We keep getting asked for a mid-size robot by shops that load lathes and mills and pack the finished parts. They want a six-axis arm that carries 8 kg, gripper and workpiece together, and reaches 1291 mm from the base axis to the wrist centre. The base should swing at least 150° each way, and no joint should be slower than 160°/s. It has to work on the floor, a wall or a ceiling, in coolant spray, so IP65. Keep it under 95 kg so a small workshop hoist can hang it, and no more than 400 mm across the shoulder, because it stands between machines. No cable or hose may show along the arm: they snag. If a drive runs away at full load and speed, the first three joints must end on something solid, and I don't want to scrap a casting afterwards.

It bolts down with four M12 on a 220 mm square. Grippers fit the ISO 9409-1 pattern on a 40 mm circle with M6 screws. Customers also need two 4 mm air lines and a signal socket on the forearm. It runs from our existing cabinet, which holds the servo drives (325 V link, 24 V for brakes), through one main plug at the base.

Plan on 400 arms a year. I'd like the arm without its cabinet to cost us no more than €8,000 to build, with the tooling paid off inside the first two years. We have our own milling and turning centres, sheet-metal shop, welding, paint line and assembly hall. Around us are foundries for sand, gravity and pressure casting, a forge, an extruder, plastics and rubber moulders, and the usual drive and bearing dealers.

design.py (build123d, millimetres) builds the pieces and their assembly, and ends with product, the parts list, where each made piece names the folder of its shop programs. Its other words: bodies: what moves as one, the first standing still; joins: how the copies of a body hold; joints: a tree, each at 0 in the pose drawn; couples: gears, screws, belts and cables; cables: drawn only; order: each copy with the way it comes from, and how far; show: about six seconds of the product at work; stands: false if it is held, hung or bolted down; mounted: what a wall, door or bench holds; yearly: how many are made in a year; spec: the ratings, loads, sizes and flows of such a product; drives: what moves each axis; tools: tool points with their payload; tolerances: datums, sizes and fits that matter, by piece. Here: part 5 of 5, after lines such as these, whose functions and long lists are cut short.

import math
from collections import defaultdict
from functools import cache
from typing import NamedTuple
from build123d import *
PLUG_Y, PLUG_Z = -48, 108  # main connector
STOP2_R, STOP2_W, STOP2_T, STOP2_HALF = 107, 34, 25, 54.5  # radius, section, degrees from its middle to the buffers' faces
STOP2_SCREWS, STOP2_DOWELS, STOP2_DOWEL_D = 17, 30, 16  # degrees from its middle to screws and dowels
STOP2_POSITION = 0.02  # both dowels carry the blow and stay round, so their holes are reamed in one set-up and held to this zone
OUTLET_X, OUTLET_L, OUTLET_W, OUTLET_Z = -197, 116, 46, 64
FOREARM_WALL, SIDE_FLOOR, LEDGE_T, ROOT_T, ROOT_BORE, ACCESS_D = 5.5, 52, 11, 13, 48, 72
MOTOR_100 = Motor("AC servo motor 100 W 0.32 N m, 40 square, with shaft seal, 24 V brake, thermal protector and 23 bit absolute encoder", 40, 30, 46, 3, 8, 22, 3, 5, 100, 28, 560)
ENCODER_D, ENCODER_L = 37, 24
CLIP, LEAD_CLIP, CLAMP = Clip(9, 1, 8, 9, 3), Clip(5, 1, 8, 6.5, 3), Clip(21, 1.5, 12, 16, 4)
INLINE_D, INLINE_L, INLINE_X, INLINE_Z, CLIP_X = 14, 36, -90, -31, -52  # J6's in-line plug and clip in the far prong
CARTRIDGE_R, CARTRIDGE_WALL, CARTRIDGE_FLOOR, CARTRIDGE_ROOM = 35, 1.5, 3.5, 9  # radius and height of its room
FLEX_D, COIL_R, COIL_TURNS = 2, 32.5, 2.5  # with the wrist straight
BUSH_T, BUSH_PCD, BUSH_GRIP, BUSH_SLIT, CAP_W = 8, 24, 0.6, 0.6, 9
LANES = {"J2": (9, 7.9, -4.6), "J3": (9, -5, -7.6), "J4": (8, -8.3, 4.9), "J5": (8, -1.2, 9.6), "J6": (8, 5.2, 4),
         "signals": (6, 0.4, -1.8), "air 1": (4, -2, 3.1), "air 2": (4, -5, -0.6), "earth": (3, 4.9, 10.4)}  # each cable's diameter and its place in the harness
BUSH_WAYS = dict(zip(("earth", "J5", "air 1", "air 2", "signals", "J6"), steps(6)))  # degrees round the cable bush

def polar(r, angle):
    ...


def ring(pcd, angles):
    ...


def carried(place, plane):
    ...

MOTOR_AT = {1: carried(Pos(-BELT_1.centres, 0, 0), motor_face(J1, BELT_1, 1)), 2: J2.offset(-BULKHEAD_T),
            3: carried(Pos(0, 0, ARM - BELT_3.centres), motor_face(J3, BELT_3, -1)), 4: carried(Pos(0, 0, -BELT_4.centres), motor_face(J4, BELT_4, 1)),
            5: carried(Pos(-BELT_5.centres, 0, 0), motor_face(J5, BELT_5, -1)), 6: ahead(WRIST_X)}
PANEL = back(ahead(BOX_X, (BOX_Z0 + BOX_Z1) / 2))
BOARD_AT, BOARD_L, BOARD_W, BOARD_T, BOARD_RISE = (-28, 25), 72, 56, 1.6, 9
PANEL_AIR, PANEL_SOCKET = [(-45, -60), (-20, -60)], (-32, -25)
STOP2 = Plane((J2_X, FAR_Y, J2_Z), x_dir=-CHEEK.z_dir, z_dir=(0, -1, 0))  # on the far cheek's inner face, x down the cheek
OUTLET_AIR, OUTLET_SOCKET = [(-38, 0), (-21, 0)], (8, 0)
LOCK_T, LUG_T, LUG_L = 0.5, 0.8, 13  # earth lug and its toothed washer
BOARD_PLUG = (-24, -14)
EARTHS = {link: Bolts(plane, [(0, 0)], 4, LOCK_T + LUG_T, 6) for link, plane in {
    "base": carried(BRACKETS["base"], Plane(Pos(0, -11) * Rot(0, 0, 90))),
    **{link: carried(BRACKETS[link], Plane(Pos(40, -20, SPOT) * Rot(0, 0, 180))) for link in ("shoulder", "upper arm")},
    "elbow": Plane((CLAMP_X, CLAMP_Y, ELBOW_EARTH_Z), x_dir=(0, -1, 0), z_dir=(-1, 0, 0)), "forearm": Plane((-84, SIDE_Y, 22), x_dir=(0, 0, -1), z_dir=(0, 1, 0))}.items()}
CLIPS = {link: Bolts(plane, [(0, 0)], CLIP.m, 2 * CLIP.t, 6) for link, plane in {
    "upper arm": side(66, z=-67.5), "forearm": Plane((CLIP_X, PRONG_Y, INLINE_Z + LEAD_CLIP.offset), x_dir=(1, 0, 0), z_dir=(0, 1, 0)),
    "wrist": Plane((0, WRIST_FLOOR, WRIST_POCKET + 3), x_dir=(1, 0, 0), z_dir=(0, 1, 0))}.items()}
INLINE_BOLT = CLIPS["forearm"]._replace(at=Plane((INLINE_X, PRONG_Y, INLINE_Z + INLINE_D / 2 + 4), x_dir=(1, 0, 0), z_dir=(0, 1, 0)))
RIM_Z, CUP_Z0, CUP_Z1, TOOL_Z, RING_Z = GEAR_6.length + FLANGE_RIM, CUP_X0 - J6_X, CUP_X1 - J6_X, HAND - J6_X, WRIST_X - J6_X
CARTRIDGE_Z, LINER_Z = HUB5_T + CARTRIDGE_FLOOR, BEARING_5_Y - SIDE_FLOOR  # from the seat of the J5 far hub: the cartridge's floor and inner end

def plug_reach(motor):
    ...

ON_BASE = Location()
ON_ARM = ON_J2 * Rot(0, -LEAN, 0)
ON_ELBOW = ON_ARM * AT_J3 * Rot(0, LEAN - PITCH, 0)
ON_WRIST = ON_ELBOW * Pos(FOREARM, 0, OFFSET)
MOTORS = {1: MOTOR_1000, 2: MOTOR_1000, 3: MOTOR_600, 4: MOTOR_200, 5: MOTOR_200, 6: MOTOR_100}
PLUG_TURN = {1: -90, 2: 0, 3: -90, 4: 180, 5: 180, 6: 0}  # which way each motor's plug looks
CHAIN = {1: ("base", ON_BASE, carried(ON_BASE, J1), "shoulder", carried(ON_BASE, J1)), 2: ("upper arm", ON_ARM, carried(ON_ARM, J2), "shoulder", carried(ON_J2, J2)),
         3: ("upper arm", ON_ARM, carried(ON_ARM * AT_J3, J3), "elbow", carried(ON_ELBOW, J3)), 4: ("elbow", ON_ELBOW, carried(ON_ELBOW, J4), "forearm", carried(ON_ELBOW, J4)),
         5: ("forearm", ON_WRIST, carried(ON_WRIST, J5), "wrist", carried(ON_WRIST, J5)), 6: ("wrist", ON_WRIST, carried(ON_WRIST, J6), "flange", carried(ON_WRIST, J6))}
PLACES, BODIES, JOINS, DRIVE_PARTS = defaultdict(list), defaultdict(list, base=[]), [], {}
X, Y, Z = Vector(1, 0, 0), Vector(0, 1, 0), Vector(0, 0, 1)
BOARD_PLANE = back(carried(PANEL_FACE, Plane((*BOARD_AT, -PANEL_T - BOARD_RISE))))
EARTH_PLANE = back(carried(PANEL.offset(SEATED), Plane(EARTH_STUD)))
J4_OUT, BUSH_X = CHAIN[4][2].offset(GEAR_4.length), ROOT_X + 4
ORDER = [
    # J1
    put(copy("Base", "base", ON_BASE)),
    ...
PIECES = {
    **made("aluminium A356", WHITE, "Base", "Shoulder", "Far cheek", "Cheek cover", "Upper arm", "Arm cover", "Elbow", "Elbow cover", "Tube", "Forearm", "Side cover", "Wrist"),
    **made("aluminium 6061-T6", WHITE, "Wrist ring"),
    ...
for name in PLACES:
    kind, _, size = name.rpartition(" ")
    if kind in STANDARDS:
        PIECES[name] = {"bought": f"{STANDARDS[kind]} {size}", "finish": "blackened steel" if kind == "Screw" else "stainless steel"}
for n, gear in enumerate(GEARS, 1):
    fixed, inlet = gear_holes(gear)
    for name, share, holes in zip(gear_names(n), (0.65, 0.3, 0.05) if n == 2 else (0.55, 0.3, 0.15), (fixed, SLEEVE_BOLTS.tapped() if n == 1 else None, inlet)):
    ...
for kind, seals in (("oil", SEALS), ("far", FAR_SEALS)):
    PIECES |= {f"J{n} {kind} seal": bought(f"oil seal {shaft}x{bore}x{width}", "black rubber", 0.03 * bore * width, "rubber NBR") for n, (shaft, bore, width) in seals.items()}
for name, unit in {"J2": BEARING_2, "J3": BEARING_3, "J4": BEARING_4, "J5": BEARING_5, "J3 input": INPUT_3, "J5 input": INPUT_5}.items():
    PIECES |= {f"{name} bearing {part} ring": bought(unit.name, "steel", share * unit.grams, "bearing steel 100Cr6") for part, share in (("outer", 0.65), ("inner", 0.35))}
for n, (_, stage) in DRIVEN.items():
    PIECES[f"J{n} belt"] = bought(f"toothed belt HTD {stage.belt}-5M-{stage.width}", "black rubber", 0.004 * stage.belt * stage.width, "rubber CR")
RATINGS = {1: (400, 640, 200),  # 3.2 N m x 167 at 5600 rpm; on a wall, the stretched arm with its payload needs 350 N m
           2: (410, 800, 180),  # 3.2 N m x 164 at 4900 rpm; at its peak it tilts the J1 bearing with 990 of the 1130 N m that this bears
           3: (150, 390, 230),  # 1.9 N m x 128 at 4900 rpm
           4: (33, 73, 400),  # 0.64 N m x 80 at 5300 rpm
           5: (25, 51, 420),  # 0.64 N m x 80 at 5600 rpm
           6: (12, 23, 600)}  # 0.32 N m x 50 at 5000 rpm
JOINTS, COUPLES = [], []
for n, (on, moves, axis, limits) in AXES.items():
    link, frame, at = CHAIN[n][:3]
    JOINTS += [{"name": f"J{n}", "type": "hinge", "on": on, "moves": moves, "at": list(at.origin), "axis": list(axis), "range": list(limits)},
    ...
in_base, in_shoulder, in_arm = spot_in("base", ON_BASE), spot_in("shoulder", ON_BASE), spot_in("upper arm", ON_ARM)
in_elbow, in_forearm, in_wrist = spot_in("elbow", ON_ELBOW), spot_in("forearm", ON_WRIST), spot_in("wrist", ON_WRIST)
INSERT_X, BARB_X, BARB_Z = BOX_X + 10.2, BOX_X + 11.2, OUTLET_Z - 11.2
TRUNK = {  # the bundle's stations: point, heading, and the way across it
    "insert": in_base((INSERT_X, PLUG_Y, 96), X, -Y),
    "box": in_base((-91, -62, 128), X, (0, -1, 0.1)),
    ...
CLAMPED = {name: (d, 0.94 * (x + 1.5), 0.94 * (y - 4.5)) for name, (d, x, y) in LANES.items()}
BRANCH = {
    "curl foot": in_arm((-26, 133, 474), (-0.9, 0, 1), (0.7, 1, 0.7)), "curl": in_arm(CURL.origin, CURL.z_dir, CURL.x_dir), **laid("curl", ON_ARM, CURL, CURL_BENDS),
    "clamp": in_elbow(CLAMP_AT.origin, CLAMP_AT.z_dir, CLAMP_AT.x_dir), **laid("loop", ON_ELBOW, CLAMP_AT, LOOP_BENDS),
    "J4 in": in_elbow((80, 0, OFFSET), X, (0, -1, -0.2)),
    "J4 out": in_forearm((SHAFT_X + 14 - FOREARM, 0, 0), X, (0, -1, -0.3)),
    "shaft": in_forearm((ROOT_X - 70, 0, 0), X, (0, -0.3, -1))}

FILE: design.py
WAYS = {  # where single lines run outside the bundle
    "J1": [in_base((-100, -64, 58), (1, -0.3, -0.1)), in_base((-28, -110, 48), X), in_base((20, -59, 40), (-0.1, 1, -0.1)), in_base((-22, -21, 37), -X)],
    "J2": [in_shoulder((70, 150, 448), (1, 0.4, 0.9)), in_shoulder((79, 149, 507), (-0.6, -0.4, 1)), in_shoulder((45, 127, 522), (-1, -0.7, -0.3)), in_arm((-39, 95, -6), (-0.1, -0.8, -1)), in_arm((-32, 76, -43), (0.8, -0.4, -1))],
    "J2 plug": [in_arm((24, 73, -48), (0.9, 0.1, 1))],
    "J4": [in_elbow((-35, 21, 85), (0.3, -0.8, 0.8)), in_elbow((-26, -1, 93), (0.4, -0.9, -0.1)), in_elbow((-17, -19, 82), (0.5, -0.9, -1.3))],
    "J5": [in_forearm((-245, 30, 6), (1, 0.7, -0.1))],
    "J6": [in_forearm((-250, 20, -24), (1, 0.6, -0.3)), in_forearm((-190, 52, -36), (1, 0.3, 0))],
    "signals in": [in_base((-142, 10, 83), (0.2, -1, 0.1)), in_base((-150, -27, 80), (-0.4, -1, 0.3))],
    "signals out": [in_forearm((-225, -14, 20), (1, 0.2, 0.5))],
    "air 1 in": [in_base((-138, 6, 56), (0.7, -1, 0)), in_base((-132, -33, 82), (1, -0.8, 0.7))],
    "air 1 out": [in_forearm((-255, -3, 16), (1, 0, 0.8))],
    "air 2 in": [in_base((-144, -6, 56), (-0.2, -1, 0.5)), in_base((-142, -38, 86), (0.1, -1, 0.9))],
    "air 2 out": [in_forearm((-238, -7, 16), (1, 0, 0.8))],
    "base earth": [in_base((112, 31, 75), (-0.3, 0.9, -0.9))],
    "base earth on": [in_base((104, 21, 48), (-0.8, -1, -0.3))],
    "shoulder earth": [in_shoulder((-24, 138, 345), (-1, -0.1, 0.2))],
    "shoulder earth on": [in_shoulder((-24, 140, 361), (1, 0.4, -0.1))],
    "upper arm earth": [in_arm((-31, 120, 361), (-0.9, -0.3, 0.3))],
    "upper arm earth on": [in_arm((-18, 123, 368), (1, 0, 0.1))],
    "elbow earth": [in_elbow((-65, 41, 83), (0, 0.5, 1)), in_elbow((-51, 49, 98), (1, 0.15, 0))],
    "elbow earth on": [in_elbow((-50, 46, 104), (-1, -0.6, 0.3)), in_elbow((-62, 24, 110), (0, -1, 0.4))],
    "forearm earth": [in_forearm((-255, 30, 14), (1, 0.6, 0.5)), in_forearm((-190, 56, 34), (1, 0.2, 0))],
    "plate earth": [in_base((-139, -24, 76), (-0.1, 1, 0.2))],
    "battery": [in_base((-141, -14, 129), (0, -1, 0.4))]}


def station(link, frame, point, heading, sideways=X, lane=(0, 0)):
    way = Vector(heading).normalized()
    spot = carried(frame, Plane(point, x_dir=Vector(sideways) - way * way.dot(Vector(sideways)), z_dir=way) if any(lane) else Plane(point, z_dir=way))
    return [link, [round(v, 2) for v in spot.from_local_coords((*lane, 0))], [round(v, 4) for v in spot.z_dir]]


def lead(d, finish, *spots):
    return {"d": d, "finish": finish, "through": [station(*s) for s in spots]}


def cable(name, finish, first, last, before=(), after=()):
    """A cable in its lane of the bundle from one station to another, with its own ways before and after."""
    way = {key: (*spot, lanes[name][1:]) for spots, lanes in ((TRUNK, LANES), (BRANCH, CLAMPED)) for key, spot in spots.items()}
    if name in BUSH_WAYS:
        way["bush"] = in_forearm((BUSH_X + BUSH_T / 2, *polar(BUSH_PCD / 2, BUSH_WAYS[name])), X)
    keys = list(way)
    return lead(LANES[name][0], finish, *before, *(way[key] for key in keys[keys.index(first):keys.index(last) + 1]), *after)


def lug(plane):
    return tuple(plane.from_local_coords((0, LUG_L, LOCK_T + 2.4))), -plane.y_dir


def clipped(link, clip=LEAD_CLIP):
    return CLIPS[link].at.from_local_coords((0, clip.offset, clip.high))


def plug(n, face="top"):
    """Where a cable enters a motor's plug: at its top, or from one side."""
    unit, at = MOTORS[n], MOTOR_AT[n].location * Rot(0, 0, PLUG_TURN[n])
    z, r = ENCODER_L - unit.length - 12, plug_reach(unit)
    return (CHAIN[n][0], CHAIN[n][1] * at, *{"top": ((r, 0, z), -X), "left": ((r - 5, 7, z), -Y), "right": ((r - 5, -7, z), Y)}[face])


def eased(share):
    return (1 - math.cos(math.pi * min(max(share, 0), 1))) / 2


def flex_lead(k):
    """One of the four leads from the in-line plug to the J6 motor's plug. They lie side by side in the cartridge, where their spiral takes up the swing of J5,
    go down the lined hub in one more turn, and are gathered two by two in the clips."""
    _, low, inner = clipped("wrist")
    high, pitch = SIDE_FLOOR + CARTRIDGE_Z + CARTRIDGE_ROOM / 2, 1.05 * FLEX_D
    row, out, up = (k - 1.5) * pitch, (k % 2 - 0.5) * pitch, (k // 2 - 0.5) * pitch

    def coil(turns):
        down = turns - COIL_TURNS
        r = COIL_R + (inner - COIL_R) * eased(turns / COIL_TURNS) + out * eased(2 * down)
        y = high + (low - high) * eased(down) + row + (up - row) * eased(2 * down - 1)
        return Vector(0, y, -r).rotate(Axis.Y, -360 * turns)
    turns = [(in_forearm if n < 8 * COIL_TURNS else in_wrist)(coil(n / 12), coil(n / 12 + 0.001) - coil(n / 12)) for n in range(round(12 * COIL_TURNS) + 13)]
    socket = MOTOR_AT[6].from_local_coords((plug_reach(MOTOR_100) - 4 + up, out, ENCODER_L - MOTOR_100.length - 5))
    return lead(FLEX_D, "black plastic", in_forearm(INLINE + (INLINE_L / 2, up, -out), X), in_forearm(clipped("forearm") + (0, up, -out), X),
                in_forearm((-CARTRIDGE_R / 2, high + row, -COIL_R), X), *turns, in_wrist((socket.X / 2, low + up, inner / 2 + 1.5 * out), (-1, 0, -1.3)), in_wrist(socket, -X))


def earth_chain():
    """The earth wire goes from the insert to the base's lug, and on from each link's lug to the next one's."""
    start = []
    for link, frame, first, last in (("base", ON_BASE, "insert", "front wall"), ("shoulder", ON_BASE, "base grip", "window"), ("upper arm", ON_ARM, "cheek grip", "fork window"),
                                     ("elbow", ON_ELBOW, "arm grip", "clamp"), ("forearm", ON_WRIST, "loop 4", "bush")):
        barrel, inward = lug(EARTHS[link].at)
        yield cable("earth", "green plastic", first, last, start, [*WAYS[f"{link} earth"], (link, frame, barrel, inward)])
        start = [(link, frame, barrel, -inward), *WAYS.get(f"{link} earth on", ())]


def inlet(spot, x=BARB_X):
    """Behind a fitting in the connector plate."""
    return in_base((x, -spot[0], PANEL.origin.Z + spot[1]), X)


INLINE = INLINE_BOLT.at.from_local_coords((0, INLINE_D / 2 + 4, INLINE_D / 2 + 0.5))
CABLES = [
    lead(LANES["J2"][0], "orange plastic", in_base((INSERT_X, PLUG_Y - 4, 68), X), *WAYS["J1"], plug(1, "left")),
    cable("J2", "orange plastic", "insert", "cheek grip", after=[*WAYS["J2"], in_arm(clipped("upper arm", CLIP), X), *WAYS["J2 plug"], plug(2, "right")]),
    cable("J3", "orange plastic", "insert", "beam top", after=[plug(3)]),
    cable("J4", "orange plastic", "insert", "clamp", after=[*WAYS["J4"], plug(4, "right")]),
    cable("J5", "orange plastic", "insert", "bush", after=[*WAYS["J5"], plug(5)]),
    cable("J6", "orange plastic", "insert", "bush", after=[*WAYS["J6"], in_forearm(INLINE - (INLINE_L / 2, 0, 0), X)]),
    *map(flex_lead, range(4)),
    cable("signals", "grey plastic", "box", "bush", [inlet(PANEL_SOCKET, BARB_X - 3), *WAYS["signals in"]], [*WAYS["signals out"], in_forearm((OUTLET_X + OUTLET_SOCKET[0], 0, BARB_Z + 3), Z)]),
    *(cable(name, "blue plastic", "box", "bush", [inlet(start), *WAYS[f"{name} in"]], [*WAYS[f"{name} out"], in_forearm((OUTLET_X + end[0], 0, BARB_Z), Z)])
      for name, start, end in zip(("air 1", "air 2"), PANEL_AIR, OUTLET_AIR)),
    *earth_chain(),
    lead(4, "black plastic", in_base(BOARD_PLANE.from_local_coords((*BOARD_PLUG, BOARD_T)), X), *WAYS["battery"], in_base((INSERT_X, PLUG_Y + 6, 146), -X)),
    lead(3, "green plastic", in_base((INSERT_X, PLUG_Y + 8, 60), X), *WAYS["plate earth"], in_base(*lug(EARTH_PLANE)))]


def stop_dowel_holes(plane):
    """Tolerances of the J2 stop's dowel holes, which open in this plane."""
    def at(point, depth=0):
        return [round(v, 2) for v in plane.from_local_coords((*point, -depth))]
    return {"datums": [at(polar(STOP2_R, 0))],
            "features": [{"at": at(point, 5), "d": STOP2_DOWEL_D, "size": "H7", "position": STOP2_POSITION} for point in ring(2 * STOP2_R, (-STOP2_DOWELS, STOP2_DOWELS))]}


product = {
    "name": "Six-axis industrial robot arm",
    "yearly": 400,
    "pieces": PIECES,
    "bodies": BODIES,
    "joins": JOINS,
    "joints": JOINTS,
    "couples": COUPLES,
    "drives": [{"joint": f"J{n}", "by": DRIVE_PARTS[n][:2], "rated": rated, "peak": peak, "speed": speed, "brake": True} for n, (rated, peak, speed) in RATINGS.items()],
    "tools": [{"on": "Tool flange-1", "at": list(CHAIN[6][2].offset(TOOL_Z).origin), "payload_kg": 8}],
    "cables": CABLES,
    "order": ORDER,
    "tolerances": {"Far cheek": stop_dowel_holes(STOP2), "Stop block": stop_dowel_holes(Plane.XY.rotated((180, 0, 0)))},
    "stands": False,
    "mounted": ["Base-1"],
    "show": [{"move": {"J1": -60, "J2": 60, "J3": -10, "J5": -65}, "seconds": 1.3},
             {"move": {"J2": 78, "J3": -14, "J5": -20, "J6": 180}, "seconds": 0.8},
             {"move": {"J2": 20, "J3": 15, "J5": -60}, "seconds": 0.8},
             {"move": {"J1": 110, "J2": 55, "J3": 20, "J4": 150, "J5": 60, "J6": -180}, "seconds": 1.7},
             {"move": {"J1": 0, "J2": 0, "J3": 0, "J4": 0, "J5": 0, "J6": 0}, "seconds": 1.6}],
    "spec": {"grams": 80000, "ip": 65, "mates": [["Tool flange-1", "PCD 40"], ["Base-1", "holes 220"]]}}
